**Background**

We measure floodlighting in football stadiums and build our own field equipment. At night, two people carry light meters over a pitch, from one grid point to the next. We need a self-driving, battery-powered wheeled robot with a mast that does this walk and logs the light at each point.

**Goals**

- At each point, record the light from above and from four sides, 1.1 m above the turf (within 0.1 m), unshaded by the robot.
- Carry our colour meter facing forward: 86 x 44 x 146 mm, 0.4 kg, 1/4-20 tripod thread, one lead. It comes off without tools.
- Carry 2 kg of spare instruments.
- Survey for 3 hours on one charge, driving at 1 m/s.
- Find its points by satellite and report by radio.
- Climb a 10 degree ramp and hold there.
- Turn round within a 1.1 m circle.

**Constraints**

- At most 850 mm long, 650 mm wide and 1.3 m high, standing ready in our van.
- At most 40 kg without spare instruments.
- 65 mm ground clearance.
- No ruts or torn turf.
- No damage from a 100 N push on the upper body or a 70 N sideways pull at the mast's head.
- It stops from full speed within 0.5 m on the level. The emergency stop lies at least 0.6 m above the ground (ISO 13850).
- With a dead battery, one person pushes it off the pitch with at most 60 N.
- It works in rain and sprinkler spray.
- Ten a year. Parts for one may cost €8,000, without the colour meter.
- Our shop is a small sheet-metal and machining shop. Its deburring tumbler takes pieces up to 300 mm, and one fitter assembles everything with hand tools.

## Design

**What the pitch asks of the wheels**

1. **Load case.** I size for the 40 kg limit plus 2 kg of instruments. Each of four wheels then carries 42 x 9.81 / 4 = 103 N. The ramp asks 42 x 9.81 x sin 10° = 72 N, or 2.3 Nm a wheel at a radius of 130 mm.

2. **Four driven wheels, steered by skidding.** A steered axle on a 470 mm wheelbase with 35° of lock needs a circle of more than 2 m, and 1.1 m is allowed. Two driven wheels with castors would scrub the turf less. But with half the weight off the driven wheels, the ramp needs a friction of 0.35 instead of 0.18, on wet ground. Skidding turns within the body's own diagonal, 971 mm. The price is scrub, so the tyres are soft and wide: bought 3.00-4 pneumatic wheels, 260 x 80 mm. A track of 560 mm, which the pull at the mast's head asks for, gives 640 mm overall.

3. **Torque.** Turning on the spot at a friction of 0.8 asks 103 N x 0.8 x 0.13 m x 470/731 = 6.9 Nm, plus about 0.6 Nm of rolling drag: 7.5 Nm. At a friction of 1.0 it is 9.2 Nm. The motor gives 0.23 Nm rated and 0.41 Nm peak. Through 40:1 at 80% that is 7.3 and 13 Nm. The turn lies a little above the rating, but a half turn lasts only about 4 s.

4. **One gearmotor at each corner.** One motor a side with a chain would need 15 Nm, and a tensioner and cover against wet grass. Four equal drives share every piece, which suits the cost aim and our own repairs.

**Two drives across a 374 mm tray**

5. **Length.** Gearbox, motor, brake and encoder add up to 137 mm. Two units end to end leave 6 mm between them and 47 mm at each wall for the motor bracket.

6. **The wheel has its own axle.** In a turn at a friction of 1.0, up to 103 N of side force at the tyre puts 13.4 Nm into whatever holds the wheel. I keep that out of the gearbox with a 17 mm axle of 303 stainless in two 6003 bearings. In a short housing they would stand only 27 mm apart, and the outer one would take (103 x 90 + 13,400) / 27 = 0.8 kN. So the housing reaches 77 mm out of the tray, towards the wheel, and they stand 62 mm apart. The outer one then takes 0.4 kN, and the axle sees (103 x 28 + 13,400) / 482 = 34 MPa there, and about the same at the hub's keyway. A jaw coupling links axle and gearbox. Its 4 mm cross pins carry 13 Nm / 6 mm = 2.2 kN of their 11 kN.

7. **Brakes that close without power.** Each holds 0.15 x 40 = 6 Nm at its wheel, where the ramp asks 2.3. For a dead battery, each has a quarter-turn lever below the tray. The levers hang to 76 mm above the ground. They lie on the axle lines, where a crest across the path lifts the wheels too.

**A low tray under a deck that keeps rain out**

8. **Tray and deck.** The tray is 3 mm aluminium 5052 with welded corners. It carries the drives, and the battery low in the middle. The deck is 2 mm stainless 304, bare, so there is no coating to chip. Its ends step down to rest on the motor brackets, which also take four of its six screws.

9. **Energy.** 25.6 V x 15 Ah = 384 Wh, or 128 W over 3 hours. Cased electronics, contactor and open brakes take about 33 W, boards and converter losses a few watts more. Rolling at 1 m/s takes roughly as much again.

**Cells above everything else**

10. **A fixed mast.** Ready for work the robot is 1,159 mm high and fits the van, so a folding or telescopic mast would add only play. The tube is 50 x 2 mm aluminium 6063. At 70 N it sees 70 x 792 / 3,480 = 16 MPa at its foot, and bends about 2 mm.

11. **The mast stands on four posts of its own,** in a corner of the black instrument box. The box's lid comes off by itself and leaves the mast standing. Spare instruments ride on this lid, under a webbing strap on two clinch studs.

12. **Five equal light cells in one acetal cube.** A single turning cell would need a drive and five waits at each point. The side cells stand at 1,124 mm. Beside the mast, the dust caps on their cords reach about 800 mm and the colour meter's head 765 mm. The meter sits on a clamped arm, held by a thumb screw.

**Satellites, radio and hands**

13. **An upper box of white PA12 nylon on a pedestal.** A metal box would shut in the satellite aerial, which lies 8 mm under the lid. The stop button stands on this box's right wall, with the top of its head at 630 mm. It cuts the contactor and the motor bridges, so the brakes drop.

14. **Cables.** No cable crosses a moving joint. Cell leads run inside the mast, then dip to the box's floor and rise again to their board, so that water drips off. Six leads pass from tray to deck through two grommets.

**Making ten a year**

- Sheet pieces: laser cut and bent. The deck, tray and cross members are too large for the tumbler, so brushing breaks the deck's edges, and the others' must be broken by hand.
- Brackets and sensor cube: milled, the brackets with the motor's register and the housing's bore cut in one set-up.
- Housings, axles, hubs, cell holders and diffusers: turned.
- White box and its lid, switch pod, stop housing, neck, clamp and caps: printed from nylon powder. A €10,000 mould would add €1,000 to each of a year's ten.
- Gaskets: laser cut from foam.
- Wheels, gearmotors, battery and cased electronics: bought. With its tyre let down, each rim gets four more holes in our shop, for screws of its own.

**Assembly and service**

1. Press studs and standoffs into the tray. Clinch pieces need a press, so they must go in before the fitter's work with hand tools.
2. Hang each motor unit on its two dowels and screw it fast. Push the axle unit in from outside.
3. Fit battery, power parts, boards, harness and seals.
4. Build the head, the mast and both boxes on the bench.
5. Screw boxes and posts to the deck. Lower it while the six leads are drawn up, screw it down and fit the pedestal's rear panel.
6. Lay on the backing plate and gasket, stand the mast on its posts, plug in its leads and close the lid.
7. Fit the meter's arm and the wheels. A wheel comes off with its hub by one M6 screw.

**Check against the brief**

- Light from above and four sides at 1.1 m: met for light from above the cells' horizon, as the side cells stand at 1,124 mm and nothing else reaches their height. The top one, at 1,159 mm, is within 0.1 m too. The robot hides a little of the light that the turf reflects; whether "unshaded" covers that is still to be asked.
- Colour meter: met. A thumb screw and one plug free it.
- 2 kg of instruments: met. The lid bends about 0.3 mm. Braking at 185 N / 42 kg = 4.4 m/s² could slide them off a bare lid, so a strap holds them down. It runs fore and aft, between studs 196 mm apart.
- 3 hours: to be tested. The budget needs about 70 W of the 128 W.
- 1 m/s: met. The 84 W motor leaves 84 W x 80% / 7.3 Nm x 0.13 m = 1.2 m/s even at rated torque.
- Satellite and radio: to be tested. Towards the front, the meter stands before the sky up to about 45° above the aerial's horizon, and the mast, in a narrow strip, up to about 70°. To the right, the stop button reaches up to about 38°.
- Ramp: met, climbing (2.3 + 0.6 = 2.9 of 7.3 Nm a wheel) and holding (2.3 of 6 Nm).
- Turning circle: met, 971 of 1,100 mm.
- Size: met in length and height, 730 of 850 and 1,159 of 1,300 mm. The width, 640 of 650, leaves 5 mm a side for the tyres' tolerance and bulge, to be measured before release.
- Mass: budget 34 kg. Screws and harness may bring it to 37 kg. To be weighed.
- Clearance: met, 76 mm less a few for flattened tyres, where 65 is asked.
- Turf: to be tested. Turning on the spot scrubs, so routes should use wide arcs. Against ruts, the lowest usable tyre pressure must be found.
- 100 N push: to be tested. The pedestal's rear bolts take 0.26 kN each, which brings the posts' tabs close to yield, and the box is nylon. So the tabs need thicker sheet or a backing plate first.
- 70 N at the head: the tube holds. The nylon neck, the foot and the deck's sheet, on which a post pulls with about 0.5 kN, are to be tested. On a track of 490 mm, this pull would also bring the robot, at 34 kg, to the point of tipping (334 N x 245 / 1,124 = 73 N). Hence the 560 mm: 334 N x 280 / 1,124 = 83 N. A pull test must show whether low ballast is needed too.
- Stopping: 185 N of braking on 42 kg gives about 0.3 m from 1.6 m/s, to be tested. This needs a friction of 0.45; for the 0.5 m allowed, just under 0.3 is enough. If wet turf gives less than that, the top speed must come down.
- Stop button: met. Its top stands at 630 mm on round tyres, and they flatten by a few millimetres under load. At 600 mm that would take it below the limit, so the stop housing is 30 mm taller, at the price of a little sky for the satellite aerial.
- Pushing it dead: about 45 N estimated, to be tested.
- Rain: to be tested. I claim no IP class.
- Cost: not costed. Printed nylon, bought wheels and four equal drives serve it. The parts must still be priced against the €8,000.
- Other weak spot: the split rims. If the wheel bolts alone clamped them, undoing these under pressure would burst the halves apart. A one-piece rim of this size needs a well about as deep as its 14 mm flanges, just where the bolts sit. So each rim has four M5 screws of its own, to hold it when the bolts are undone. At 2.5 bar the halves press apart with about 0.25 x 17,000 = 4.3 kN, or 1.1 kN a screw. Whether the 2 mm rims bear this, 22 mm inside their beads, must be worked out and pressure-tested; until then, the tyre is let down before the bolts are undone too. With both sets undone they still burst, so the tyre is let down before a rim is opened.

design.py (build123d, millimetres) builds the pieces and their assembly, and ends with product, the parts list, where each made piece names the folder of its shop programs. Its other words: bodies: what moves as one, the first standing still; joins: how the copies of a body hold; joints: a tree, each at 0 in the pose drawn; rolls: how it runs on the floor; cables: drawn only; order: each copy with the way it comes from, and how far; show: about six seconds of the product at work; along: threaded on before the wire is fixed; carries: the load of its use; yearly: how many are made in a year; spec: the ratings, loads, sizes and flows of such a product; drives: what moves each axis; tools: tool points with their payload. Part 1 of 4:

FILE: design.py
"""Stadium light-measuring rover: a four-wheel skid-steer base with a sensor mast. The front is -y, the robot's left is +x."""

import math
from itertools import product as pairs

from build123d import *


# ---- Axes
WHEELBASE, TRACK, AXLE_Z = 470, 560, 130
TYRE_D, TYRE_W, TREAD_PITCHES, TREAD_DEPTH = 260, 80, 44, 3.5
BEAD_D, RIM_W, RIM_D, RIM_T = 100, 55, 128, 2  # 3.00-4 split rim
WHEEL_PCD, WHEEL_PILOT = 70, 40
RIM_PCD, RIM_NUT_WAY = 56, 12  # four screws of its own hold the rim together when the hub is off; their nuts lie in holes in the hub

# ---- Fasteners: pitch, clearance hole, hole for a clinch nut
PITCH = {3: 0.5, 4: 0.7, 5: 0.8, 6: 1, 8: 1.25}
CLEAR = {3: 3.4, 4: 4.5, 5: 5.5, 6: 6.6, 8: 9}
CLINCH_HOLE = {3: 4.2, 4: 5.4, 5: 6.4}
SUNK_HEAD = 2.24  # ISO 10642 head, in diameters
STUD_HOLE, STANDOFF_HOLE, STANDOFF_H = 4, 4.2, 10
SHEET, SHEET_R = 2, 2  # light aluminium sheet and its inside bend radius
CHAMFER = 0.5
FOAM_T, FOAM_GAP = 3, 2  # closed-cell gaskets, free and as squeezed
WELD_GAP = 0.5  # between flanges that meet at a corner
SEAL_T, SEAL_GAP = 1, 0.8  # flat rubber seals, free and as squeezed
CLIP_W, CLIP_T, CLIP_HOLE, CLIP_REACH = 10, 1.2, 4.4, 8  # nylon P-clips; the stud stands CLIP_REACH beside the bundle
CLIP_LEGS = 2 * CLIP_T + 0.2

# ---- Deck
DECK_L, DECK_W, DECK_Z, DECK_T, DECK_R = 560, 387, 200, 2, 2
HUMP_L, NOSE_Z, APRON_Z, SKIRT_Z = 320, 162, 106, 152
RAMP_FOOT = HUMP_L / 2 + DECK_Z - NOSE_Z  # 45 degree ramps
SKIRT_L, RELIEF_W, RELIEF_DEPTH = 308, 3, 5
DECK_EDGE = 0.3  # its cut edges are broken by this as it is brushed
SLOT_X, SLOT_W, SWITCH_Y, DRAIN_Y = 170, 24, 140, 111
DECK_SCREW_X, DECK_HOLE, DECK_WASHER = 164, 8, (5.3, 15, 2)  # the holes are oversize by the four bends' tolerance; DIN 7349 washers
SKIRT_SCREW_Y, SKIRT_SCREW_Z = -98, 162  # one a side holds the deck down beside the mast; behind the front tyres

# ---- Tray
TRAY_W, TRAY_Z, TRAY_T, TRAY_R = 380, 90, 3, 4
SKIRT_GAP = (DECK_W - TRAY_W) / 2 - DECK_T
SHIM_W, SHIM_L, SHIM_SLOT = 20, 22, 6
APRON_GAP = 5  # at each end, for the tolerance of the deck's six bends and the tray's two
TRAY_L = DECK_L - 2 * (DECK_T + APRON_GAP)
TRAY_IN, FLOOR_Z, UNDER_DECK = TRAY_W / 2 - TRAY_T, TRAY_Z + TRAY_T, DECK_Z - DECK_T
WALL_TOP, WALL_NOSE = UNDER_DECK - FOAM_GAP, NOSE_Z - DECK_T - FOAM_GAP  # the walls' edges follow the deck, a gasket below it
WALL_FOOT = RAMP_FOOT - (DECK_T + FOAM_GAP) * math.tan(math.radians(45 / 2))
WALL_BROW = WALL_FOOT - (WALL_TOP - WALL_NOSE)
WEEP_HOLE, WEEP_YS = 4, (-205, 205)
MEMBER_YS, MEMBER_W, MEMBER_H, MEMBER_TAB = (-118, 45), 26, 22, 38
MEMBER_SCREWS = [(-3, -14), (-3, -28)]  # y, z from the middle of the top face
POD_Z, POD_H, POD_FLOOR, POD_YS, POD_SCREW_YS = 176, 14, 4, (90, 164), (96, 158)
WELL_W, WELL_WALL, DRAIN_D, DRAIN_BORE, DRAIN_END = SLOT_W + 3, 3.5, 10, 6, TRAY_Z - 2

# ---- Wheel drive: stations along the axle, from the robot's middle plane
MOTOR_AT, GEARBOX_D, GEARBOX_L, MOTOR_D, MOTOR_L, BRAKE_L, ENCODER_L = 140, 52, 50, 56, 54, 25, 8
MOTOR_BOSS, MOTOR_PCD, MOTOR_CLOCK, SHAFT_D, SHAFT_L = 32, 42, 25, 12, 17
MOTOR_PLUG_AT, BRAKE_PLUG_AT, ENCODER_PLUG_AT, PLUG_OUT = 60, 26, 7, 31
BRAKE_D, ENCODER_D = 48, 40
RELEASE_AT, RELEASE_D, RELEASE_FLAT, RELEASE_SEAT, RELEASE_HOLE = 24, 6, 1.5, 8, 14  # each brake's hand release stands down through the tray's floor
LEVER_L, LEVER_HUB, LEVER_H, LEVER_Z = 22, 14, 11, TRAY_Z - 3
BRACKET, BRACKET_L, BRACKET_WEB, BRACKET_POCKET = 60, TRAY_IN - MOTOR_AT, 5, 9.5
BRACKET_PINS, BRACKET_PIN_L, BRACKET_PIN_OUT, BRACKET_PIN_HOLE = [(-24, -24), (24, -24)], 8, 2.5, 3.2  # two dowels hang it in the tray's wall
BRACKET_THREAD, BRACKET_WINDOW = 7, 10  # two screws of its own hold it there; the coupling's jaws are seen through the windows
COUPLING_AT, COUPLING_D, COUPLING_HUB, COUPLING_L = 146, 30, 11, 35
CROSS_PIN_D, CROSS_PIN_L = 4, 24  # ISO 8752; the peak torque loads it to 2.2 of its 11 kN
HOUSING_AT, HOUSING_L, HOUSING_D, HOUSING_LIP = 182, 85, 42, 3
HOUSING_FLANGE_D, HOUSING_FLANGE_T, HOUSING_PCD, LIP_D = 60, 7, 51, 30
BEARING_BORE, BEARING_D, BEARING_W, SPACER_L = 17, 35, 10, 52  # 6003-2RS
INNER_SPACER, SPACER_COLLAR, SPACER_NOSE = (BEARING_BORE + 0.2, 21), LIP_D - 1, 2
INNER_BEARING_AT = HOUSING_AT + HOUSING_LIP
OUTER_BEARING_AT = INNER_BEARING_AT + BEARING_W + SPACER_L
COLLAR_AT, COLLAR_D, SEAL_W = OUTER_BEARING_AT + BEARING_W, 20, 7
BORE_GROOVE_D, BORE_GROOVE_W, AXLE_GROOVE_D, AXLE_GROOVE_W = 37, 1.6, 16.2, 1.1  # DIN 472 and DIN 471
AXLE_AT, HUB_AT, HUB_SEAT = 170, 269, 25
HUB_D, HUB_T, HUB_L, HUB_RECESS = 88, TRACK / 2 - RIM_T - HUB_AT, 32, 26
END_PLATE_D, END_PLATE_T = 24, 4
KEY_W, KEY_L, KEY_DEPTH, KEY_HUB_DEPTH = 5, 20, 3, 2.3  # DIN 6885
KEY_AT = HUB_AT + HUB_SEAT / 2 - 0.5

# ---- Inside the tray
BATTERY, BATTERY_Y, BATTERY_POSTS = (200, 124, 80), -36, (-34, 48)
PAD_T, PAD_SQUEEZED, BATTERY_PLAY, CRADLE_LIP = 6, 4, 1, 24
STRAP_X, STRAP_W, STRAP_T, STRAP_R, STRAP_END = 60, 30, 3, 4, BATTERY[1] / 2 + 26
BATTERY_Z = FLOOR_Z + SHEET
STRAP_STUD = STRAP_END - 8
STRAP_HALF, STRAP_H = BATTERY[1] / 2 + BATTERY_PLAY + STRAP_T, BATTERY[2] + PAD_SQUEEZED + STRAP_T
STRAP_CLIP_Z, STRAP_CLIP_Y = 30, -15  # studs for cable clips, in both legs and on top
POST_Z, POST_SIZE, BOOT_L, BOOT_BORE = 52, (12, 8), 20, 11.6  # the battery's posts, and the boots, stretched by 3% over them
TRUNK_X = 112  # the long leads lie on the floor here, 35 below the posts
EAR_T, EAR = 4, 8  # mounting ears of cased units: thickness, and the hole's distance from the case
CONTACTOR, CONTACTOR_AT = (46, 46, 48), (150, -45)
FUSE, FUSE_AT = (56, 26, 22), (150, 48)
BLOCK, BLOCK_AT = (36, 28, 18), (60, 90)  # branch fuses
DIODE, DIODE_AT = (36, 28, 18), (20, 90)  # keeps the charging socket dead
BUS, BUS_AT = (64, 20, 14), (150, -148)
CONVERTER, CONVERTER_ATS = (54, 50, 22), [(-142, -140), (-142, 140)]
BOARD_T = 1.6
DRIVER, DRIVER_Y, DRIVER_PROPS = (190, 70), 160, [(0, 20), (-18, -15)]  # two more standoffs bear the push on its sockets
MOTOR_PLUGS = {"motor": MOTOR_PLUG_AT, "brake": BRAKE_PLUG_AT, "encoder": ENCODER_PLUG_AT}
DRIVER_SOCKETS = {"supply": (0, -27), "ribbon": (-35, -27), "precharge": (26, -29),
                  **{f"{kind} {channel}": (side * max(x, 11), 28) for kind, x in MOTOR_PLUGS.items() for channel, side in (("A", -1), ("B", 1))}}
CONTROLLER, CONTROLLER_AT = (72, 150), (-143, -10)
CONTROLLER_SOCKETS = {"front ribbon": (0, -67), "rear ribbon": (0, 67), "supply": (26, 52), "coil": (27, -50), "stop": (27, 36),
                      "link": (27, -30), "pendant": (27, 18), "12 V": (-27, -50), "5 V": (-27, 52)}
BOARD_MARGIN, BOARD_HOLE, BOARD_CORNER = 5, 3.2, 3

# ---- Black box
BOX, BOX_Y, BOX_H, LID_T, BOX_LIP, SIDE_STRIP = 250, -76, 98, 3, 20, 8
LID_FOAM_T, LID_GAP = 5, 3  # the lid's gasket, free and as squeezed at the screws
SEAM_STRIP, LEDGE_PAD = 8, 12  # its strip under the seam is narrow, so that it doesn't lift the lid's free corner
LID_SEAT = BOX_H + LID_GAP  # the lid stops on standoffs that rise through its gasket
LID_Z = DECK_Z + LID_SEAT + LID_T
RIM_SCREWS = list(pairs((-105, -35, 35, 105), (-113, 113)))  # this and the next five: from the box's middle
BUTTONS, DATA_SOCKET = [(45, 36), (67, 36)], (101, 34)
BOX_NUTS, BOX_WAY, LEDGE_SCREW = [(-105, -69), (-105, 96), (105, 96)], (-38, 36), (12, -22)
BOX_WEEP, BOX_WEEPS, BOX_COLLAR = 6, [(x, -104) for x in (-110, 0, 58, 110)], 8  # the floor drains where it overhangs the ramp; the grommet's collar stands higher
LID_STANDOFF, LID_HOLE = 5.4, 3.8  # thick-walled standoffs leave a land of 0.8 round holes that float 0.4 each way
COMPUTER, COMPUTER_AT, PLINTH_T = (70, 88, 38), (-49, -49), 3
PAYLOAD_AT = (-65, 20)
TIE_Y, TIE_W, TIE_T = 98, 25, 1.5  # the strap over the spare instruments
TIE_STUDS = [(PAYLOAD_AT[0], -TIE_Y), (PAYLOAD_AT[0], TIE_Y)]
LOGGER, LOGGER_AT = (104, 66), (30, 56)
LOGGER_SOCKETS = {**{f"cell {k}": (-32 + 13 * k, -27) for k in range(5)}, "meter": (33, -27), "supply": (-45, 8), "link": (-45, -8),
                  "button A": (15, 27), "button B": (37, 27)}
DATA_HOLE, DATA_SCREWS = 24, [(-9.5, -12), (9.5, 12)]  # D-size panel cut-out
BUTTON_HOLE, BUTTON_HEAD, DATA_FLANGE, WAY_HOLE = 12.2, 15, (26, 31, 3.5), 20
LINK_WAY_Z = 58  # above the deck, from the box straight into the pedestal

# ---- Mast
MAST_X, MAST_Y, MAST_D, MAST_WALL, MAST_TOP = 58, -136, 50, 2, 1026
PLATE_T, PLATE_X, PLATE_Y, PLATE_CORNER, PLATE_PLAY = 6, -66, 56, 50, 0.5  # the mast's own plate, in a corner of the lid: its inner edges from the mast's axis
FOOT_Z = DECK_Z + LID_SEAT + PLATE_T
FOOT_D, FOOT_H, FOOT_COLLAR, FOOT_BOSS, FOOT_SOCKET, FOOT_LIP, FOOT_PCD = 80, 25, 58, 56, 50, 3, 65
MAST_Z, CROSS_BOLT_Z = FOOT_Z + FOOT_H - FOOT_SOCKET, FOOT_Z - 17
FOOT_THREAD, FOOT_PLAY, FOOT_GRUB_Z = 7.2, 0.4, 21  # two set screws take up the socket's play
FOOT_CORD, FOOT_GROOVE_D, FOOT_GROOVE_W, FOOT_GROOVE_Z = 2.5, 54, 3, 10  # O-ring 50 x 2.5, squeezed by 20%
PLATE_RING, PLATE_CORD, PLATE_GROOVE = 72, 2, (2.5, 1.6)  # O-ring 72 x 2 under the foot, outside its screws, squeezed by 20%
MAST_LEAD_IN, MAST_RAMP, MAST_DEBURR = (0.8, 3), (0.5, 2), 7  # 15 degree ramps, outside at the foot and inside at the top, and sunk bolt holes spare the O-rings
MAST_RELIEF, MAST_RELIEF_L = MAST_D - 2 * (MAST_WALL - MAST_RAMP[0]), 18  # the neck's O-ring passes the screw holes untouched
BACKING_LEDGE, BACKING_HOLE, POSTS = 15, 78, [(-45, -14), (45, -14), (-14, 45), (45, 45)]  # from the mast's axis
POST_D, POST_L, POST_SPIGOT = 12, LID_SEAT - SHEET, (8.5, SHEET + LID_GAP)
HIDDEN_SIDES = (90, 180)  # bearings of the screws in foot and neck
MAST_WAY_Z, MAST_WAY = 505, 8
NECK_W, NECK_ROUND, NECK_FLARE, NECK_H = 54, 5, 46, 68
NECK_SPIGOT, NECK_PLAY, NECK_BORE, NECK_PLATE, NECK_SCREW_DOWN = 28, 0.6, 34, 6, 14
NECK_RING, NECK_CORD, NECK_GROOVE, NECK_RING_DOWN = 41, 2.5, (3, 2), 23  # O-rings 41 x 2.5 on the spigot and on both faces of the band, squeezed by 20%
NECK_BOSS, NECK_BOSS_L = 9, 9.5  # the inserts' holes end blind in these
NECK_PAD_D, NECK_PAD_ARC = MAST_RELIEF - 0.1, 22  # the screws draw the spigot onto two pads, which keep its O-ring centred in the tube
CORD_EYE = (30, 40)  # behind and above the neck's seat
BAND_W, BAND_T, CUBE = 55, 5, 50
CUBE_Z = MAST_TOP + NECK_H + BAND_T
HEAD_PCD, HEAD_WAY, DOWEL_D, DOWEL_HOLE, DOWEL_Y = 26, 14, 3, 2.9, 16
CELL_LEAD, CELL_LEAD_OFF = 2, 4  # the five leads hang in a bung in the neck's way
CELL_THREAD, CELL_THREAD_L, CELL_DEPTH, CELL_WAY, CELL_BOARD_D = 18, 10, 12, 12, 16.6  # M18 x 1
HOLDER_D, HOLDER_H, FILTER_D, FILTER_T = 20, 5, 13, 2
STEM_D, STEM_PITCH, STEM_L, STEM_NECK, STEM_HOLE = 14, 0.75, 6, 13, 13.2  # the diffuser screws into its holder
HOLDER_GAP, FILTER_SEAT = 0.3, HOLDER_H - STEM_L - FILTER_T - 0.2
CELL_BORE, DOME_SKIN, DOME_POINT = 11, 1, 140  # the light's way through holder and diffuser, which is drilled hollow
HOLDER_CORD, HOLDER_GLAND_D, HOLDER_GLAND_L = 1.5, 19, 3  # O-ring 16 x 1.5 between holder and cube, squeezed by 20%
HOLDER_GROOVE_W, HOLDER_LAND = 2, HOLDER_GLAND_D - 0.2  # the land above the groove keeps the ring below the lead-in
GLAND_RAMP, GLAND_RAMP_ANGLE, GLAND_ROUNDS = 1, 20, (0.2, 1)  # the ring's lead-in to ISO 3601-2, rounded at its mouth and its foot
STEM_CORD, STEM_GLAND_D, STEM_GLAND_L = 1, 14.5, 1.5  # O-ring 13 x 1 between diffuser and holder, squeezed by 25%
DOME_D, DOME_WALL, DOME_H = 16, 2.5, 5
CAP_D, CAP_L, CAP_EYE = 20, 18, 13
CAP_BORE, CAP_GRIP, CAP_RAMP, CAP_RAMP_ANGLE = 17.6, 15.6, 1.5, 15

# ---- Colour meter on its clamp, from the mast's axis and the clamp's underside
CLAMP_Z, CLAMP_H, CLAMP_D, CLAMP_GAP, CLAMP_EAR, CLAMP_EAR_T = 571, 48, 60, 14, 43, 8
CLAMP_SCREWS, CLAMP_SEAT, CLAMP_NUT_SEAT = list(pairs((-35, 35), (13, 37))), 13, -11  # x, z of the screws; y of their heads and nuts
METER, METER_AT, SHELF_T, CRADLE_T = (86, 44, 94), (-98, -6), 8, 6
METER_SOCKET, TRIPOD_X = (35, 10), -10  # from the meter's middle
TRIPOD_D, TRIPOD_L, TRIPOD_SOCKET = 6.35, 12.7, 6  # 1/4-20 x 1/2: it stands 4.7 above the shelf, to ISO 1222
METER_STOP, CHEEK_GAP = (14, 12), 2.4  # a screw in the cradle's cheek is a side stop, 0.4 off the meter; it stays in when the meter comes off
METER_WINDOW, METER_WINDOWS, METER_KEY, METER_KEY_X = (64, 26), (30, 64), (10, 3.5), -22
PADDLE_W, PADDLE_T, PADDLE_Y, PADDLE_NECK, PADDLE_H = 84, 12, -13, 12, 37

# ---- Pedestal and white box
PEDESTAL_Y, PEDESTAL_W, PEDESTAL_D, PEDESTAL_H, PEDESTAL_FLANGE, PEDESTAL_TAB = 98, 156, 80, 246, 50, 34
PEDESTAL_BOLTS, PEDESTAL_WAY_X, DECK_WAY_Y = list(pairs((-58, 58), (-22, 22))), -25, -20
PANEL_CLIP = (-13, 90)  # x, z of a clip's stud, behind the black box
PANEL_W, PANEL_H, PANEL_FIXINGS = 104, 240, list(pairs((-40, 40), (22, 224)))  # x, z
CHARGE_Z, CHARGE_HOLE = 180, 16.2  # GX16, out of the rain under the white box
FITTING_X, AERIAL_Z, LEAD_Z, AERIAL_THREAD, GLAND_THREAD = 62, 117, 68, 8, 12
WHITE_W, WHITE_D, WHITE_H, WHITE_R, WHITE_WALL = 250, 165, 77, 6, 3
WHITE_Z, WHITE_GAP, WHITE_LID_H, GASKET_T, GASKET_W = DECK_Z + PEDESTAL_H, 7, 23, 10, 8  # the gasket is squeezed by 30%
WHITE_POSTS, WHITE_BOSS = list(pairs((-116, 0, 116), (-73.5, 73.5))), 15
WHITE_LID_HOLE = 4.8  # M4, ISO 273 coarse, for the scatter of two prints
MODULE_BOSS, MODULE_EAR_T = 5, 3
RECEIVER, RECEIVER_AT = (60, 44, 18), (-66, -38)
PATCH, GROUND_D, GROUND_Z = (50, 50, 12), 110, 62  # in the middle, close under the lid
INERTIAL, INERTIAL_AT = (40, 34, 14), (64, 38)
RADIO, RADIO_AT = (64, 46, 22), (62, -34)
SCUPPER, SCUPPER_X, SCUPPER_Y = (12, 2.5), 95, 52  # slots at the lid's floor, in its rear and right walls

# ---- Stop button, upright on the white box's right wall, with its head 0.63 m above the turf
STOP_Y, STOP_Z, STOP_HOLE, STOP_WAY_Z = -18, 145, 22.3, 40  # from the middle of the white box's underside
HOOD, HOOD_WALL, HOOD_OFF, HOOD_FOOT = (42, 60), 3, 2, 8  # it stands off the wall, so that the lid lifts past it
HOOD_SCREWS, HOOD_EAR = list(pairs((-36, 36), (16, 60))), 6  # y from its middle, z

# ---- Terminals of the cased units
TERMINAL_H = 6
CONTACTOR_POSTS = {"out": (-14, 0), "in": (14, 0), "coil": (0, 15)}
FUSE_POSTS = {"in": (-20, 0), "out": (20, 0)}
BLOCK_POSTS = {"charge in": (-7, -7), "charge out": (7, -7), "logic in": (-7, 7), "logic out": (7, 7)}
DIODE_POSTS = {"socket": (9, 0), "plus": (-9, -7), "minus": (-9, 7)}
BUS_POSTS = {"front": (-24, 0), "rear": (-8, 0), "logic": (8, 0), "battery": (24, 0)}
CONVERTER_POSTS = {"rear": (21, 0), "front": (-21, 0)}
COMPUTER_POSTS = {name: (27, 35 - 14 * k) for k, name in enumerate(("supply", "base", "radio", "logger", "data"))}
RECEIVER_POSTS, INERTIAL_POSTS = {"aerial": (-20, 0), "radio": (20, 0)}, {"lead": (0, 0)}
RADIO_POSTS = {"receiver": (-22, -8), "link": (-22, 12), "inertial": (2, 0), "aerial": (22, 12)}

UP, DOWN = (Align.CENTER, Align.CENTER, Align.MIN), (Align.CENTER, Align.CENTER, Align.MAX)
SIDES = (-1, 1)
X, Y, Z = Vector(1, 0, 0), Vector(0, 1, 0), Vector(0, 0, 1)


def facing(point, way):
    """The place at a point whose z axis looks along way."""
    return Plane(origin=point, z_dir=way).location


def bearing_of(degrees):
    return Vector(math.cos(math.radians(degrees)), math.sin(math.radians(degrees)), 0)


def shifted(points, dx, dy):
    return [(x + dx, y + dy) for x, y in points]


def board_holes(size, at=(0, 0)):
    return shifted([(i * (size[0] / 2 - BOARD_MARGIN), j * (size[1] / 2 - BOARD_MARGIN)) for i, j in pairs(SIDES, SIDES)], *at)


def ears(size, at=(0, 0), along=(1, 0)):
    """The two fixing holes of a cased unit."""
    return shifted([(s * (size[0] / 2 + EAR) * along[0], s * (size[0] / 2 + EAR) * along[1]) for s in SIDES], *at)


STRAP_STUDS = list(pairs((-STRAP_X, STRAP_X), (-STRAP_STUD, STRAP_STUD)))
UNIT_STUDS = [p for size, at in [(CONTACTOR, CONTACTOR_AT), (FUSE, FUSE_AT), (BLOCK, BLOCK_AT), (DIODE, DIODE_AT), (BUS, BUS_AT), *pairs([CONVERTER], CONVERTER_ATS)] for p in ears(size, at, (0, 1))]
TRAY_STUDS = [*shifted(STRAP_STUDS, 0, BATTERY_Y), *UNIT_STUDS]
DRIVER_HOLES = [*board_holes(DRIVER), *DRIVER_PROPS]
TRAY_STANDOFFS = [*[(s * x, s * (DRIVER_Y + y)) for s in SIDES for x, y in DRIVER_HOLES], *board_holes(CONTROLLER, CONTROLLER_AT)]
BOX_STUDS, BOX_STANDOFFS = ears(COMPUTER, COMPUTER_AT, (0, 1)), board_holes(LOGGER, LOGGER_AT)
MAST_IN_BOX = (MAST_X, MAST_Y - BOX_Y)
PLATE_SCREWS = [(x, y) for x, y in RIM_SCREWS if x > 0 > y]
LID_SCREWS = [*[p for p in RIM_SCREWS if p not in PLATE_SCREWS], LEDGE_SCREW]
UNDER_SCREWS = [*shifted(BOX_NUTS, 0, BOX_Y), *shifted(PEDESTAL_BOLTS, 0, PEDESTAL_Y)]
DECK_SCREWS = list(pairs((-DECK_SCREW_X, DECK_SCREW_X), (-WHEELBASE / 2, WHEELBASE / 2)))
MODULE_SCREWS = [p for unit in [(RECEIVER, RECEIVER_AT), (INERTIAL, INERTIAL_AT), (RADIO, RADIO_AT)] for p in ears(*unit)]
PATCH_SCREWS = ears(PATCH, along=(0, 1))
HOOD_INSERTS = [facing((-WHITE_W / 2, STOP_Y + y, z), -X) for y, z in HOOD_SCREWS]
BRACKET_SCREWS = [(s * HOUSING_PCD / 2, 0) for s in SIDES]
MEMBER_SCREW_PLACES = [facing((s * TRAY_W / 2, at + y, UNDER_DECK + z), s * X) for at in MEMBER_YS for s in SIDES for y, z in MEMBER_SCREWS]
POD_SCREW_PLACES = [facing((TRAY_W / 2, y, POD_Z + POD_H / 2), X) for y in POD_SCREW_YS]
SIDE_SCREW_PLACES = MEMBER_SCREW_PLACES + POD_SCREW_PLACES
WHEELS = {"front left": (1, -1, 40), "front right": (-1, -1, 15), "rear right": (-1, 1, 45), "rear left": (1, 1, 48)}  # side, end, angle of its bolts
AXLES = [Plane(origin=(0, end * WHEELBASE / 2, AXLE_Z), x_dir=side * Y, z_dir=side * X).location for side, end, _ in WHEELS.values()]
BRACKET_SCREW_PLACES = [axle * Pos(x, y, TRAY_W / 2) for axle in AXLES for x, y in BRACKET_SCREWS]
SKIRT_SCREWS = [facing((s * DECK_W / 2, SKIRT_SCREW_Y, SKIRT_SCREW_Z), s * X) for s in SIDES]
CLAMP_NUTS = [facing((x, CLAMP_NUT_SEAT, z), -Y) for x, z in CLAMP_SCREWS]
FOOT_GRUBS = [facing(bearing_of(a) * FOOT_COLLAR / 2 + Z * FOOT_GRUB_Z, bearing_of(a)) for a in HIDDEN_SIDES]
CELL_FACES = [facing(Z * CUBE / 2 + way * CUBE / 2, way) for way in (-Y, X, Y, -X, Z)]
RELEASES = [Pos(side * RELEASE_AT, end * WHEELBASE / 2) * Rot(0, 0, -90 * end) for side, end, _ in WHEELS.values()]  # x: where the lever points with the brake on


def clip_on(point, face, beside, d, sheet):
    """A cable clip for a bundle of the diameter d, on a stud through a sheet; the stud lies on the bundle's side that beside names."""
    return Plane(origin=point, x_dir=beside, z_dir=face).location, d, sheet


# Cable clips
FLOOR_CLIPS = {**{name: clip_on((TRUNK_X + d / 2 + CLIP_REACH, y, FLOOR_Z), Z, X, d, TRAY_T) for name, y, d in (("trunk front", -92, 8), ("trunk middle", -4, 12), ("trunk rear", 80, 10))},
               "rear supply": clip_on((88, 101, FLOOR_Z), Z, -Y, 10, TRAY_T)}
STRAP_CLIPS = {**{name: clip_on((side * STRAP_X, BATTERY_Y + end * STRAP_HALF, BATTERY_Z + STRAP_CLIP_Z), end * Y, -Z, d, STRAP_T)
                  for name, side, end, d in (("front right", -1, -1, 10), ("rear right", -1, 1, 12), ("front left", 1, -1, 10), ("rear left", 1, 1, 6))},
               "top": clip_on((-STRAP_X, BATTERY_Y + STRAP_CLIP_Y, BATTERY_Z + STRAP_H), Z, -Y, 6, STRAP_T)}
BOX_CLIP = (105, 30)
CLIPS = {**FLOOR_CLIPS, **STRAP_CLIPS, "box": clip_on((BOX_CLIP[0], BOX_Y + BOX_CLIP[1], DECK_Z + SHEET), Z, X, 8, SHEET),
         "pedestal": clip_on((PANEL_CLIP[0], PEDESTAL_Y - PEDESTAL_D / 2 + 2 * SHEET, DECK_Z + PANEL_CLIP[1]), Y, X, 8, SHEET)}


def bent(points, thick, radius):
    """Section of a bent sheet. The points are the corners of one face; the metal lies to their left."""
    points = [Vector(p) for p in points]
    lefts = [Z.cross(b - a).normalized() for a, b in zip(points, points[1:])]
    joints = list(zip([lefts[0], *lefts], [*lefts, lefts[-1]]))
    others = [p + (a + b) * thick / (1 + a.dot(b)) for p, (a, b) in zip(points, joints)]
    with BuildSketch() as section:
        Polygon(*points, *others[::-1], align=None)
        for point, other, (a, b) in list(zip(points, others, joints))[1:-1]:
            outside, inside = (point, other) if a.cross(b).Z > 0 else (other, point)
            fillet(section.vertices().sort_by_distance(inside)[0], radius)
            fillet(section.vertices().sort_by_distance(outside)[0], radius + thick)
    return section.sketch


def tapped(size, depth):
    """A blind tapped hole down from z = 0, drilled three pitches deeper than its thread."""
    with BuildPart() as hole:
        Cylinder(size / 2, depth, align=DOWN)
        Cylinder(round(size - PITCH[size], 1) / 2, depth + 3 * PITCH[size], align=DOWN)
    return hole.part


def face_groove(mean_d, width, depth):
    """The room of an O-ring's groove, down from z = 0."""
    with BuildPart() as groove:
        Cylinder((mean_d + width) / 2, depth, align=DOWN)
        Hole((mean_d - width) / 2)
    return groove.part


def half_section(*corners):
    """Half section of a turned piece, on the XZ plane, through corners (diameter, z) or (diameter, z, chamfer)."""
    with BuildSketch(Plane.XZ) as section:
        Polygon(*[(d / 2, z) for d, z, *_ in corners], align=None)
        for d, z, size in [corner for corner in corners if len(corner) == 3]:
            chamfer(section.vertices().sort_by_distance((d / 2, z))[0], size)
    return section.sketch


# ======== Chassis

def make_tray():
    """Origin: the middle of the underside. Its four corners are welded shut, and the beads aren't drawn"""
    half, end, curve = TRAY_W / 2, TRAY_L / 2, TRAY_R + TRAY_T
    top, nose = WALL_TOP - TRAY_Z, WALL_NOSE - TRAY_Z
    side = [(end, curve), (end, nose), (WALL_FOOT, nose), (WALL_BROW, top)]
    axles = [(s * WHEELBASE / 2, AXLE_Z - TRAY_Z) for s in SIDES]
    clip_studs, releases = ([tuple(place.position)[:2] for place in places] for places in ([clip[0] for clip in FLOOR_CLIPS.values()], RELEASES))
    with BuildPart() as tray:
        for plane, across, length in ((Plane.XZ, half, end), (Plane.YZ, end, half)):
            extrude(plane * bent([(-across, curve + 1), (-across, 0), (across, 0), (across, curve + 1)], TRAY_T, TRAY_R), length - curve, both=True)
        with BuildSketch(Plane.XZ.offset(end - TRAY_T), Plane.XZ.offset(-end)):  # the ends rise between the side walls, to a seal under the nose
            with Locations((0, curve)):
                Rectangle(2 * (TRAY_IN - WELD_GAP), nose - curve, align=(Align.CENTER, Align.MIN))
        extrude(amount=TRAY_T)
        with BuildSketch(Plane.YZ.offset(half - TRAY_T), Plane.YZ.offset(-half)):  # side walls follow the deck
            Polygon(*side, *[(-y, z) for y, z in side[::-1]], align=None)
            with Locations(*axles):
                Circle(HOUSING_D / 2 + 0.25, mode=Mode.SUBTRACT)
                with PolarLocations(HOUSING_PCD / 2, 4, 45):
                    Circle(CLEAR[5] / 2, mode=Mode.SUBTRACT)
                with Locations(*BRACKET_PINS):
                    Circle(BRACKET_PIN_HOLE / 2, mode=Mode.SUBTRACT)
            with Locations((SKIRT_SCREW_Y, SKIRT_SCREW_Z - TRAY_Z)):
                Circle(CLINCH_HOLE[5] / 2, mode=Mode.SUBTRACT)
        extrude(amount=TRAY_T)
        for places, d in ((TRAY_STUDS + clip_studs, STUD_HOLE), (TRAY_STANDOFFS, STANDOFF_HOLE), ([(0, y) for y in WEEP_YS], WEEP_HOLE), ([(SLOT_X, DRAIN_Y)], DRAIN_D + 2),
                          (releases, RELEASE_HOLE)):
            with Locations(*places):
                Hole(d / 2, TRAY_T)
        with Locations(*[Pos(0, 0, -TRAY_Z) * place for place in SIDE_SCREW_PLACES + BRACKET_SCREW_PLACES]):
            CounterSinkHole(CLEAR[3] / 2, SUNK_HEAD * 3 / 2, TRAY_T, 90)
    return tray.part


def well(width):
    """Outline of the deck's slot and the well under it, from the main switch's axis."""
    with BuildSketch() as outline:
        with Locations((0, (DRAIN_Y - SWITCH_Y) / 2)):
            SlotCenterToCenter(SWITCH_Y - DRAIN_Y, width, rotation=90)
    return outline.sketch


def bent_deck():
    """The deck as it leaves the brake. Origin: the middle of the top face."""
    half, nose, curve = DECK_W / 2, NOSE_Z - DECK_Z, DECK_R + DECK_T
    rear = [(DECK_L / 2, APRON_Z - DECK_Z), (DECK_L / 2, nose), (RAMP_FOOT, nose), (HUMP_L / 2, 0)]
    skirt = [(half, SKIRT_Z - DECK_Z), (half, 0), (-half, 0), (-half, SKIRT_Z - DECK_Z)]
    with BuildPart() as deck:
        extrude(Plane.YZ * bent([*rear, *[(-y, z) for y, z in rear[::-1]]], DECK_T, DECK_R), half, both=True)
        with BuildSketch():  # room for the skirts' bends, with a relief at each end
            with GridLocations(DECK_W, 0, 2, 1):
                Rectangle(2 * curve, SKIRT_L)
            with GridLocations(DECK_W, SKIRT_L + RELIEF_W, 2, 2):
                SlotOverall(2 * RELIEF_DEPTH + RELIEF_W, RELIEF_W)
        extrude(amount=-DECK_T, mode=Mode.SUBTRACT)
        extrude(Plane.XZ * bent(skirt, DECK_T, DECK_R), SKIRT_L / 2, both=True)
        for axis, z in ((Axis.Y, APRON_Z), (Axis.X, SKIRT_Z)):  # no sharp corners to catch a hand
            fillet(deck.edges().filter_by(axis).filter_by_position(Axis.Z, z - DECK_Z - 0.1, z - DECK_Z + 0.1), 3)
        with BuildSketch():
            with Locations((SLOT_X, SWITCH_Y)):  # for the main switch
                add(well(SLOT_W))
            with Locations(*UNDER_SCREWS, *shifted(POSTS, MAST_X, MAST_Y)):
                Circle(CLEAR[5] / 2)
            with Locations((BOX_WAY[0], BOX_Y + BOX_WAY[1]), (PEDESTAL_WAY_X, PEDESTAL_Y + DECK_WAY_Y)):  # for grommets
                Circle(WAY_HOLE / 2)
        extrude(amount=-DECK_T, mode=Mode.SUBTRACT)
        with Locations(*[(x, y, nose) for x, y in DECK_SCREWS]):
            Hole(DECK_HOLE / 2, DECK_T)
        with Locations(*[Pos(0, 0, -DECK_Z) * place for place in SKIRT_SCREWS]):  # oversize, for the bends' tolerance
            Hole(CLEAR[6] / 2, DECK_T)
    return deck.part


def make_deck():
    """Both edges of its outline and of the switch's slot are broken, since hands meet them."""
    def square(edge):
        one, other = (face.normal_at(edge @ 0.5) for face in faces if edge in face.edges())
        return abs(one.dot(other)) < 0.1

    with BuildPart() as deck:
        add(bent_deck())
        faces = deck.faces()
        along_sheet = deck.edges().filter_by(lambda edge: not edge.is_closed and abs(edge.length - DECK_T) > 0.01)
        chamfer(along_sheet.filter_by(square), DECK_EDGE)
    return deck.part


def make_cross_member():
    """An angle with a tab at each end. Origin: the middle of the top face."""
    half, curve = MEMBER_W / 2, SHEET + SHEET_R
    tabs = [(TRAY_IN, -MEMBER_TAB), (TRAY_IN, 0), (-TRAY_IN, 0), (-TRAY_IN, -MEMBER_TAB)]
    with BuildPart() as member:
        extrude(Plane.YZ * bent([(half, -MEMBER_H), (half, 0), (-half, 0)], SHEET, SHEET_R), TRAY_IN - curve, both=True)
        extrude(Plane.XZ.offset(half) * bent(tabs, SHEET, SHEET_R), MEMBER_W - curve, dir=Y)
        with Locations(*[facing((0, y, z), X) for y, z in MEMBER_SCREWS]):
            Hole(CLINCH_HOLE[3] / 2, TRAY_IN)
    return member.part


def make_switch_pod():
    """The well under the deck's slot. Its rim is sealed to the deck, and its downpipe ends outside, under the tray. Origin: under the main switch."""
    front, rear = (y - SWITCH_Y for y in POD_YS)
    reach, drain = TRAY_IN - SLOT_X, DRAIN_Y - SWITCH_Y
    with BuildPart() as pod:
        with BuildSketch():
            with Locations((0, (front + rear) / 2)):
                RectangleRounded(2 * reach, rear - front, 3)
        extrude(amount=POD_H)
        extrude(well(WELL_W + 2 * WELL_WALL), UNDER_DECK - FOAM_GAP - POD_Z)
        with Locations((0, drain)):
            Cylinder(DRAIN_D / 2, POD_Z - DRAIN_END, align=DOWN)
        chamfer(pod.edges().group_by(Axis.Z)[0], 1)
        extrude(Plane.XY.offset(POD_FLOOR) * well(WELL_W), UNDER_DECK - POD_Z, mode=Mode.SUBTRACT)
        Hole(22.3 / 2)  # the switch's flange seals it
        with Locations((0, drain, POD_FLOOR)):
            CounterSinkHole(DRAIN_BORE / 2, DRAIN_D / 2)
        with Locations(*[facing((reach, y - SWITCH_Y, POD_H / 2), X) for y in POD_SCREW_YS]):
            Hole(2, 7)  # heat-set inserts
    return pod.part


def make_pod_gasket():
    with BuildPart() as gasket:
        with BuildSketch():
            add(well(WELL_W + 2 * WELL_WALL))
            add(well(WELL_W), mode=Mode.SUBTRACT)
        extrude(amount=FOAM_T)
    return gasket.part


def make_wall_seal():
    """Sponge strip on a wall's edge, from behind the skirt down the ramp and along the nose. Origin: on the wall's top, at the tray's middle."""
    drop, end = WALL_NOSE - WALL_TOP, TRAY_L / 2
    with BuildPart() as strip:
        extrude(Plane.YZ * bent([(SKIRT_L / 2 - 6, 0), (WALL_BROW, 0), (WALL_FOOT, drop), (end, drop)], FOAM_T, 0.3), TRAY_T / 2, both=True)
    return strip.part


def make_end_seal():
    """Sponge strip on an end wall's edge, between the wall seals"""
    with BuildPart() as strip:
        Box(2 * TRAY_IN, TRAY_T, FOAM_T, align=UP)
    return strip.part


def make_skirt_shim():
    """Pushed up between skirt and wall once the deck is down. Origin: on the screw's axis; the slot opens toward +y."""
    with BuildPart() as shim:
        with BuildSketch():
            with Locations((0, SHIM_SLOT + 2 - SHIM_L / 2)):
                RectangleRounded(SHIM_W, SHIM_L, 2)
            with Locations((0, SHIM_L / 2)):
                SlotCenterToCenter(SHIM_L, SHIM_SLOT, rotation=90, mode=Mode.SUBTRACT)
        extrude(amount=SKIRT_GAP)
    return shim.part


def make_battery_cradle():
    half = BATTERY[0] / 2 + BATTERY_PLAY + SHEET
    with BuildPart() as cradle:
        extrude(Plane.XZ * bent([(-half, CRADLE_LIP), (-half, 0), (half, 0), (half, CRADLE_LIP)], SHEET, SHEET_R), BATTERY[1] / 2, both=True)
        with BuildSketch():  # tongues under the straps' feet
            with GridLocations(2 * STRAP_X, 0, 2, 1):
                RectangleRounded(STRAP_W, 2 * STRAP_END, 3)
        extrude(amount=SHEET)
        with Locations(*STRAP_STUDS):
            Hole(CLEAR[4] / 2, SHEET)
    return cradle.part


def make_battery_pad():
    """Stuck under a strap, and squeezed against the battery."""
    with BuildPart() as pad:
        with BuildSketch():
            RectangleRounded(STRAP_W, BATTERY[1] - 10, 3)
        extrude(amount=PAD_T)
    return pad.part


def make_battery_strap():
    """Origin: between the undersides of its feet."""
    inner, top = STRAP_HALF - STRAP_T, STRAP_H - STRAP_T
    leg = [(inner, top), (inner, 0), (STRAP_END, 0)]
    with BuildPart() as strap:
        extrude(Plane.YZ * bent([*[(-y, z) for y, z in leg[::-1]], *leg], STRAP_T, STRAP_R), STRAP_W / 2, both=True)
        with GridLocations(0, 2 * STRAP_STUD, 1, 2):
            Hole(CLEAR[4] / 2, STRAP_T)
        with Locations(*[facing((0, s * STRAP_HALF, STRAP_CLIP_Z), s * Y) for s in SIDES], Pos(0, STRAP_CLIP_Y, STRAP_H)):
            Hole(STUD_HOLE / 2, STRAP_T)
    return strap.part


# ======== Wheel drive: z runs outward along the axle, y is up

def make_motor_bracket():
    with BuildPart() as bracket:
        Box(BRACKET, BRACKET, BRACKET_L, align=UP)
        room = half_section((0, 0), (MOTOR_BOSS + 0.1 + 2 * CHAMFER, 0), (MOTOR_BOSS + 0.1, CHAMFER), (MOTOR_BOSS + 0.1, BRACKET_WEB), (HOUSING_D, BRACKET_WEB),
                                    (HOUSING_D, BRACKET_L - CHAMFER), (HOUSING_D + 2 * CHAMFER, BRACKET_L), (0, BRACKET_L))
        revolve(room, Axis.Z, mode=Mode.SUBTRACT)
        with Locations((0, 0, BRACKET_L)):
            with PolarLocations(MOTOR_PCD / 2, 4, MOTOR_CLOCK):
                CounterBoreHole(CLEAR[5] / 2, BRACKET_POCKET / 2, BRACKET_L - BRACKET_WEB)
            with PolarLocations(HOUSING_PCD / 2, 4, 45):
                add(tapped(5, 12), mode=Mode.SUBTRACT)
            with Locations(*BRACKET_SCREWS):
                add(tapped(3, BRACKET_THREAD), mode=Mode.SUBTRACT)
            with Locations(*BRACKET_PINS):
                Hole(DOWEL_D / 2, BRACKET_PIN_L - 1)
        with Locations(facing((0, 0, COUPLING_AT + COUPLING_L / 2 - MOTOR_AT), X)):
            Hole(BRACKET_WINDOW / 2)
        with Locations(facing((0, BRACKET / 2, DECK_SCREW_X - MOTOR_AT), Y)):  # M5 for the deck
            Hole(2.5, BRACKET / 2)
    return bracket.part


def make_bearing_housing():
    flange, groove = TRAY_W / 2 - HOUSING_AT, COLLAR_AT - HOUSING_AT
    pilot = HOUSING_D - 0.04
    with BuildPart() as housing:
        revolve(half_section((LIP_D, 0), (pilot, 0, 1), (pilot, flange), (HOUSING_FLANGE_D, flange, CHAMFER), (HOUSING_FLANGE_D, flange + HOUSING_FLANGE_T, CHAMFER),
                             (HOUSING_D, flange + HOUSING_FLANGE_T), (HOUSING_D, HOUSING_L, CHAMFER), (BEARING_D, HOUSING_L, 0.8),
                             (BEARING_D, groove + BORE_GROOVE_W), (BORE_GROOVE_D, groove + BORE_GROOVE_W), (BORE_GROOVE_D, groove), (BEARING_D, groove),
                             (BEARING_D, HOUSING_LIP), (LIP_D, HOUSING_LIP)), Axis.Z)
        with PolarLocations(HOUSING_PCD / 2, 4, 45):
            Hole(CLEAR[5] / 2)
    return housing.part


def make_bearing_spacer():
    with BuildPart() as spacer:
        revolve(half_section((LIP_D, 0), (BEARING_D - 0.2, 0, 0.3), (BEARING_D - 0.2, SPACER_L, 0.3), (LIP_D, SPACER_L)), Axis.Z)
    return spacer.part


def make_inner_spacer():
    """Carries the pressing force from one inner ring to the other, past the balls. Its collar centres it in the outer spacer until the axle comes."""
    (bore, nose), back = INNER_SPACER, SPACER_L - SPACER_NOSE
    with BuildPart() as spacer:
        revolve(half_section((bore, 0, CHAMFER), (nose, 0), (nose, SPACER_NOSE), (SPACER_COLLAR, SPACER_NOSE, CHAMFER), (SPACER_COLLAR, back, CHAMFER), (nose, back),
                             (nose, SPACER_L), (bore, SPACER_L, CHAMFER)), Axis.Z)
    return spacer.part


def make_axle():
    step, groove, collar, seat = (at - AXLE_AT for at in (HOUSING_AT - 1, INNER_BEARING_AT, COLLAR_AT, HUB_AT))
    stub, journal, hub, end = SHAFT_D - 0.02, BEARING_BORE + 0.01, BEARING_BORE - 0.02, seat + HUB_SEAT - 1
    with BuildPart() as axle:
        revolve(half_section((0, 0), (stub, 0, CHAMFER), (stub, step), (journal, step, CHAMFER),
                             (journal, groove - AXLE_GROOVE_W), (AXLE_GROOVE_D, groove - AXLE_GROOVE_W), (AXLE_GROOVE_D, groove), (journal, groove),
                             (journal, collar), (COLLAR_D, collar, CHAMFER), (COLLAR_D, seat, 0.3), (hub, seat), (hub, end, CHAMFER), (0, end)), Axis.Z)
        with Locations(facing((0, 0, COUPLING_HUB / 2), X)):  # for the coupling's pin
            Hole(CROSS_PIN_D / 2)
        with BuildSketch(Plane.YZ.offset(BEARING_BORE / 2 - KEY_DEPTH)):
            with Locations((0, KEY_AT - AXLE_AT)):
                SlotOverall(KEY_L, KEY_W, rotation=90)
        extrude(amount=KEY_W, mode=Mode.SUBTRACT)
        with Locations((0, 0, end)):
            add(tapped(6, 15), mode=Mode.SUBTRACT)
    return axle.part


def make_hub():
    with BuildPart() as hub:
        revolve(half_section((BEARING_BORE, 0, CHAMFER), (HUB_D, 0, CHAMFER), (HUB_D, HUB_T, CHAMFER), (WHEEL_PILOT - 0.2, HUB_T), (WHEEL_PILOT - 0.2, HUB_L),
                             (HUB_RECESS, HUB_L, CHAMFER), (HUB_RECESS, HUB_SEAT), (BEARING_BORE, HUB_SEAT)), Axis.Z)
        fillet(hub.edges().filter_by(GeomType.CIRCLE).group_by(Axis.Z)[-1].sort_by(SortBy.RADIUS)[-1], 5)
        Box(BEARING_BORE / 2 + KEY_HUB_DEPTH, KEY_W, HUB_SEAT, align=(Align.MIN, Align.CENTER, Align.MIN), mode=Mode.SUBTRACT)
        with PolarLocations(RIM_PCD / 2, 4, 45):  # room for the nuts of the rim's own screws
            Hole(RIM_NUT_WAY / 2)
        with PolarLocations(WHEEL_PCD / 2, 4):
            Hole(CLEAR[8] / 2)
    return hub.part


def make_end_plate():
    with BuildPart() as plate:
        revolve(half_section((CLEAR[6], 0), (END_PLATE_D, 0, 0.3), (END_PLATE_D, END_PLATE_T, 1), (CLEAR[6], END_PLATE_T)), Axis.Z)
    return plate.part


# ======== Black box and mast

def make_black_box():
    """Origin: the middle of the underside. The side walls close over the ends of front and back; the corners are welded and dressed, and the beads aren't drawn"""
    half, curve = BOX / 2, SHEET + SHEET_R
    with BuildPart() as box:
        for plane in (Plane.XZ, Plane.YZ):
            extrude(plane * bent([(-half, curve + 1), (-half, 0), (half, 0), (half, curve + 1)], SHEET, SHEET_R), half - curve, both=True)
        for plane in (Plane.YZ, Plane.YZ.rotated((0, 0, 180))):  # front and back, with their lips
            extrude(plane * bent([(half, curve), (half, BOX_H), (half - BOX_LIP, BOX_H)], SHEET, SHEET_R), half - SHEET - WELD_GAP, both=True)
        with BuildSketch(Plane.YZ.offset(half - SHEET), Plane.YZ.offset(-half)):  # side walls
            with Locations((0, curve)):
                Rectangle(BOX, BOX_H - curve, align=(Align.CENTER, Align.MIN))
        extrude(amount=SHEET)
        with BuildSketch():
            for places, d in ((BOX_NUTS, CLINCH_HOLE[5]), (shifted(POSTS, *MAST_IN_BOX), CLEAR[5]), ([*BOX_STUDS, BOX_CLIP], STUD_HOLE), (BOX_STANDOFFS, STANDOFF_HOLE),
                              ([BOX_WAY], WAY_HOLE), (BOX_WEEPS, BOX_WEEP)):
                with Locations(*places):
                    Circle(d / 2)
        extrude(amount=SHEET, mode=Mode.SUBTRACT)
        with Locations(*[(x, y, BOX_H) for x, y in RIM_SCREWS]):  # drilled once the box is welded
            Hole(LID_STANDOFF / 2, SHEET)
        with Locations(facing((0, half, LINK_WAY_Z), Y)):
            Hole(WAY_HOLE / 2, SHEET)
    return box.part

def mast_corner(grown, right=BOX / 2, front=-BOX / 2):
    """The mast plate's corner of the box, seen from the box's middle, with its three inner edges moved out by grown."""
    x, y = MAST_IN_BOX[0] + PLATE_X - grown, MAST_IN_BOX[1] + PLATE_Y + grown
    cut = PLATE_CORNER + grown * (2 - math.sqrt(2))
    with BuildSketch() as corner:
        Polygon((x, front), (right, front), (right, y), (x + cut, y), (x, y - cut), align=None)
    return corner.sketch


def make_box_lid():
    """Comes off by itself, and leaves the mast standing."""
    with BuildPart() as lid:
        with BuildSketch():
            RectangleRounded(BOX, BOX, 2)
            add(mast_corner(PLATE_PLAY), mode=Mode.SUBTRACT)
            for places, d in ((LID_SCREWS, LID_HOLE), (TIE_STUDS, STUD_HOLE), (BUTTONS, BUTTON_HOLE), ([DATA_SOCKET], DATA_HOLE), (shifted(DATA_SCREWS, *DATA_SOCKET), 3)):
                with Locations(*places):
                    Circle(d / 2, mode=Mode.SUBTRACT)
        extrude(amount=LID_T)
    return lid.part


def make_lid_gasket():
    """Lies on the box's lips and side walls, and on the backing plate under the seam between lid and mast plate."""
    with BuildPart() as gasket:
        with BuildSketch(mode=Mode.PRIVATE) as openings:
            Rectangle(BOX - 2 * SIDE_STRIP, BOX - 2 * BOX_LIP)
            add(mast_corner(SEAM_STRIP / 2), mode=Mode.SUBTRACT)
            with Locations(LEDGE_SCREW):
                Circle(LEDGE_PAD / 2, mode=Mode.SUBTRACT)
            add(mast_corner(-SEAM_STRIP / 2, BOX / 2 - SIDE_STRIP, BOX_LIP - BOX / 2))
        with BuildSketch():
            RectangleRounded(BOX, BOX, 2)
            add(openings.sketch, mode=Mode.SUBTRACT)
            with Locations(*RIM_SCREWS, LEDGE_SCREW):
                Circle(LID_STANDOFF / 2 + 0.4, mode=Mode.SUBTRACT)
        extrude(amount=LID_FOAM_T)
    return gasket.part


def make_mast_plate():
    """Stands on the four posts. Origin: under the box's middle."""
    with BuildPart() as plate:
        with BuildSketch() as outline:
            add(mast_corner(0))
            fillet(outline.vertices(), 2)
            with Locations(*PLATE_SCREWS):
                Circle(LID_HOLE / 2, mode=Mode.SUBTRACT)
            with Locations(MAST_IN_BOX):
                Circle(FOOT_BOSS / 2 + 0.25, mode=Mode.SUBTRACT)
                with PolarLocations(FOOT_PCD / 2, 4, 45):
                    Circle(CLEAR[4] / 2, mode=Mode.SUBTRACT)
        extrude(amount=PLATE_T)
        with Locations(*[(x, y, PLATE_T) for x, y in shifted(POSTS, *MAST_IN_BOX)]):
            CounterSinkHole(CLEAR[5] / 2, SUNK_HEAD * 5 / 2, PLATE_T, 90)
        with Locations((*MAST_IN_BOX, PLATE_T)):
            add(face_groove(PLATE_RING + PLATE_CORD, *PLATE_GROOVE), mode=Mode.SUBTRACT)
    return plate.part


def make_computer_plinth():
    """Lifts the computer off the box's floor, and passes its heat on. Origin: as the computer's"""
    with BuildPart() as plinth:
        with BuildSketch():
            RectangleRounded(COMPUTER[0] + 4 * EAR, COMPUTER[1], 3)
            with Locations(*ears(COMPUTER)):
                Circle(CLEAR[4] / 2, mode=Mode.SUBTRACT)
        extrude(amount=PLINTH_T)
    return plinth.part


def make_backing_plate():
    """Lies on the posts' shoulders, level with the box's lips, and backs the gasket under the seam. Origin: under the box's middle"""
    with BuildPart() as plate:
        with BuildSketch() as outline:
            add(mast_corner(BACKING_LEDGE, BOX / 2 - SHEET - PLATE_PLAY, BOX_LIP + PLATE_PLAY - BOX / 2))
            fillet(outline.vertices(), 2)
            for places, d in (([MAST_IN_BOX], BACKING_HOLE), (shifted(POSTS, *MAST_IN_BOX), POST_SPIGOT[0] + 1), ([LEDGE_SCREW], LID_STANDOFF)):
                with Locations(*places):
                    Circle(d / 2, mode=Mode.SUBTRACT)
        extrude(amount=SHEET)
    return plate.part


def make_mast_post():
    spigot, shoulder = POST_SPIGOT[0], POST_L - POST_SPIGOT[1]
    with BuildPart() as post:
        revolve(half_section((0, 0), (POST_D, 0, CHAMFER), (POST_D, shoulder, 0.3), (spigot, shoulder), (spigot, POST_L, 0.3), (0, POST_L)), Axis.Z)
        with Locations(facing((0, 0, POST_L), Z), facing((0, 0, 0), -Z)):
            add(tapped(5, 12), mode=Mode.SUBTRACT)
    return post.part


def make_mast_foot():
    """Origin: the middle of the face that stands on the mast plate."""
    rim, collar, socket, seat = FOOT_D / 2, FOOT_COLLAR / 2, (MAST_D + FOOT_PLAY) / 2, FOOT_H - FOOT_SOCKET
    way, boss, end = MAST_D / 2 - MAST_WALL - 1, FOOT_BOSS / 2, seat - FOOT_LIP
    with BuildPart() as foot:
        with BuildSketch(Plane.XZ) as section:
            Polygon((way, end), (boss, end), (boss, 0), (rim, 0), (rim, 6), (collar, 15), (collar, FOOT_H), (socket, FOOT_H), (socket, seat), (way, seat), align=None)
            for corner, radius in (((rim, 6), 7), ((collar, 15), 8)):  # the bell
                fillet(section.vertices().sort_by_distance(corner)[0], radius)
            chamfer([section.vertices().sort_by_distance(corner)[0] for corner in ((boss, end), (collar, FOOT_H), (socket, FOOT_H))], 1)
        revolve(axis=Axis.Z)
        with Locations((0, 0, FOOT_GROOVE_Z)):  # for the O-ring, below the set screws
            Cylinder(FOOT_GROOVE_D / 2, FOOT_GROOVE_W, align=UP, mode=Mode.SUBTRACT)
        with Locations(*[facing(bearing_of(a) * FOOT_PCD / 2, -Z) for a in range(45, 360, 90)]):
            add(tapped(4, FOOT_THREAD), mode=Mode.SUBTRACT)
        with Locations(facing((0, 0, CROSS_BOLT_Z - FOOT_Z), Y)):
            Hole(CLEAR[5] / 2)
        with Locations(*FOOT_GRUBS):
            Hole(2, 6)
    return foot.part


def make_mast_tube():
    def on_wall(z, bearings):
        return Locations(*[facing(bearing_of(a) * MAST_D / 2 + Z * (z - MAST_Z), bearing_of(a)) for a in bearings])

    length, bore, (taper, taper_l) = MAST_TOP - MAST_Z, MAST_D - 2 * MAST_WALL, MAST_LEAD_IN
    with BuildPart() as tube:
        revolve(half_section((bore, 0), (MAST_D - 2 * taper, 0), (MAST_D, taper_l), (MAST_D, length), (MAST_RELIEF, length, 0.3),
                             (MAST_RELIEF, length - MAST_RELIEF_L), (bore, length - MAST_RELIEF_L - MAST_RAMP[1])), Axis.Z)
        with on_wall(CROSS_BOLT_Z, (90, 270)):
            CounterSinkHole(CLEAR[5] / 2, MAST_DEBURR / 2, 2 * MAST_WALL, 90)
        for d, z, bearings in ((CLEAR[3], MAST_TOP - NECK_SCREW_DOWN, HIDDEN_SIDES), (MAST_WAY, MAST_WAY_Z, [180])):
            with on_wall(z, bearings):
                Hole(d / 2, 2 * MAST_WALL)
    return tube.part


def round_to_square(d, width, height):
    """A loft from a circle at z = 0 to a square."""
    with BuildLine() as circle:
        for a in range(45, 360, 90):
            CenterArc((0, 0), d / 2, a, 90)
    with BuildLine() as square:
        Polyline(*[bearing_of(a) * width / math.sqrt(2) + Z * height for a in range(45, 360, 90)], close=True)
    return Solid.make_loft([circle.wire(), square.wire()], ruled=True)


def make_neck():
    """Origin: the middle of the shoulder that sits on the tube."""
    wall, bore, (width, depth) = 4, MAST_D - 2 * MAST_WALL, NECK_GROOVE
    collar, spigot, groove, step = MAST_RELIEF - NECK_PLAY, bore - NECK_PLAY, bore - 2 * depth, 1 - MAST_RELIEF_L
    upper, lower = (s * width / 2 - NECK_RING_DOWN for s in (1, -1))
    inserts = [facing(bearing_of(a) * NECK_PAD_D / 2 - Z * NECK_SCREW_DOWN, bearing_of(a)) for a in HIDDEN_SIDES]
    with BuildPart() as neck:
        Cylinder(MAST_D / 2, NECK_ROUND, align=UP)
        chamfer(neck.edges().group_by(Axis.Z)[0], CHAMFER)  # the seam against the tube
        add(Pos(0, 0, NECK_ROUND) * round_to_square(MAST_D, NECK_W, NECK_FLARE - NECK_ROUND))
        with Locations((0, 0, NECK_FLARE)):
            Box(NECK_W, NECK_W, NECK_H - NECK_FLARE, align=UP)
        revolve(half_section((0, 0), (collar, 0), (collar, step + 1), (spigot, step), (spigot, upper), (groove, upper), (groove, lower), (spigot, lower),
                             (spigot, -NECK_SPIGOT, 1), (0, -NECK_SPIGOT)), Axis.Z)  # its O-ring lies below the screws
        pad = half_section((spigot, 0), (NECK_PAD_D, 0), (NECK_PAD_D, step + 1), (spigot, step))
        for a in HIDDEN_SIDES:
            revolve(pad.rotate(Axis.Z, a - NECK_PAD_ARC / 2), Axis.Z, NECK_PAD_ARC)
        with BuildSketch(Plane.YZ):  # eye for the caps' cords
            with Locations((CORD_EYE[0] - 4, CORD_EYE[1])):
                SlotCenterToCenter(8, 10)
            with Locations(CORD_EYE):
                Circle(2.5, mode=Mode.SUBTRACT)
        extrude(amount=2, both=True)
        add(round_to_square(NECK_BORE, NECK_W - 2 * wall, NECK_H - NECK_PLATE), mode=Mode.SUBTRACT)
        Cylinder(NECK_BORE / 2, NECK_SPIGOT, align=DOWN, mode=Mode.SUBTRACT)
        with BuildSketch(Plane.XY.offset(NECK_H)):
            add(head_holes(HEAD_WAY))
        extrude(amount=-NECK_PLATE, mode=Mode.SUBTRACT)
        with Locations((0, DOWEL_Y, NECK_H)):  # blind, so that the dowel is captive
            Hole(DOWEL_D / 2 + 0.15, 4.5)
        with Locations((0, 0, NECK_H)):
            add(face_groove(NECK_RING + NECK_CORD, *NECK_GROOVE), mode=Mode.SUBTRACT)
        with Locations(*[place * Pos(0, 0, -NECK_BOSS_L) for place in inserts]):
            Cylinder(NECK_BOSS / 2, NECK_BOSS_L / 2, align=UP)
        with Locations(*inserts):
            Hole(2, 7.5)  # heat-set inserts
    return neck.part


def head_holes(way):
    """Cable way and screw holes under the cube."""
    with BuildSketch() as holes:
        Circle(way / 2)
        with PolarLocations(HEAD_PCD / 2, 4, 45):
            Circle(CLEAR[3] / 2)
    return holes.sketch


def make_red_band():
    with BuildPart() as band:
        with BuildSketch():
            RectangleRounded(BAND_W, BAND_W, 1)
            add(head_holes(HEAD_WAY + 4), mode=Mode.SUBTRACT)  # the leads touch only the plastic above and below
            with Locations((0, DOWEL_Y)):
                Circle(DOWEL_D / 2 + 0.15, mode=Mode.SUBTRACT)
        extrude(amount=BAND_T)
    return band.part
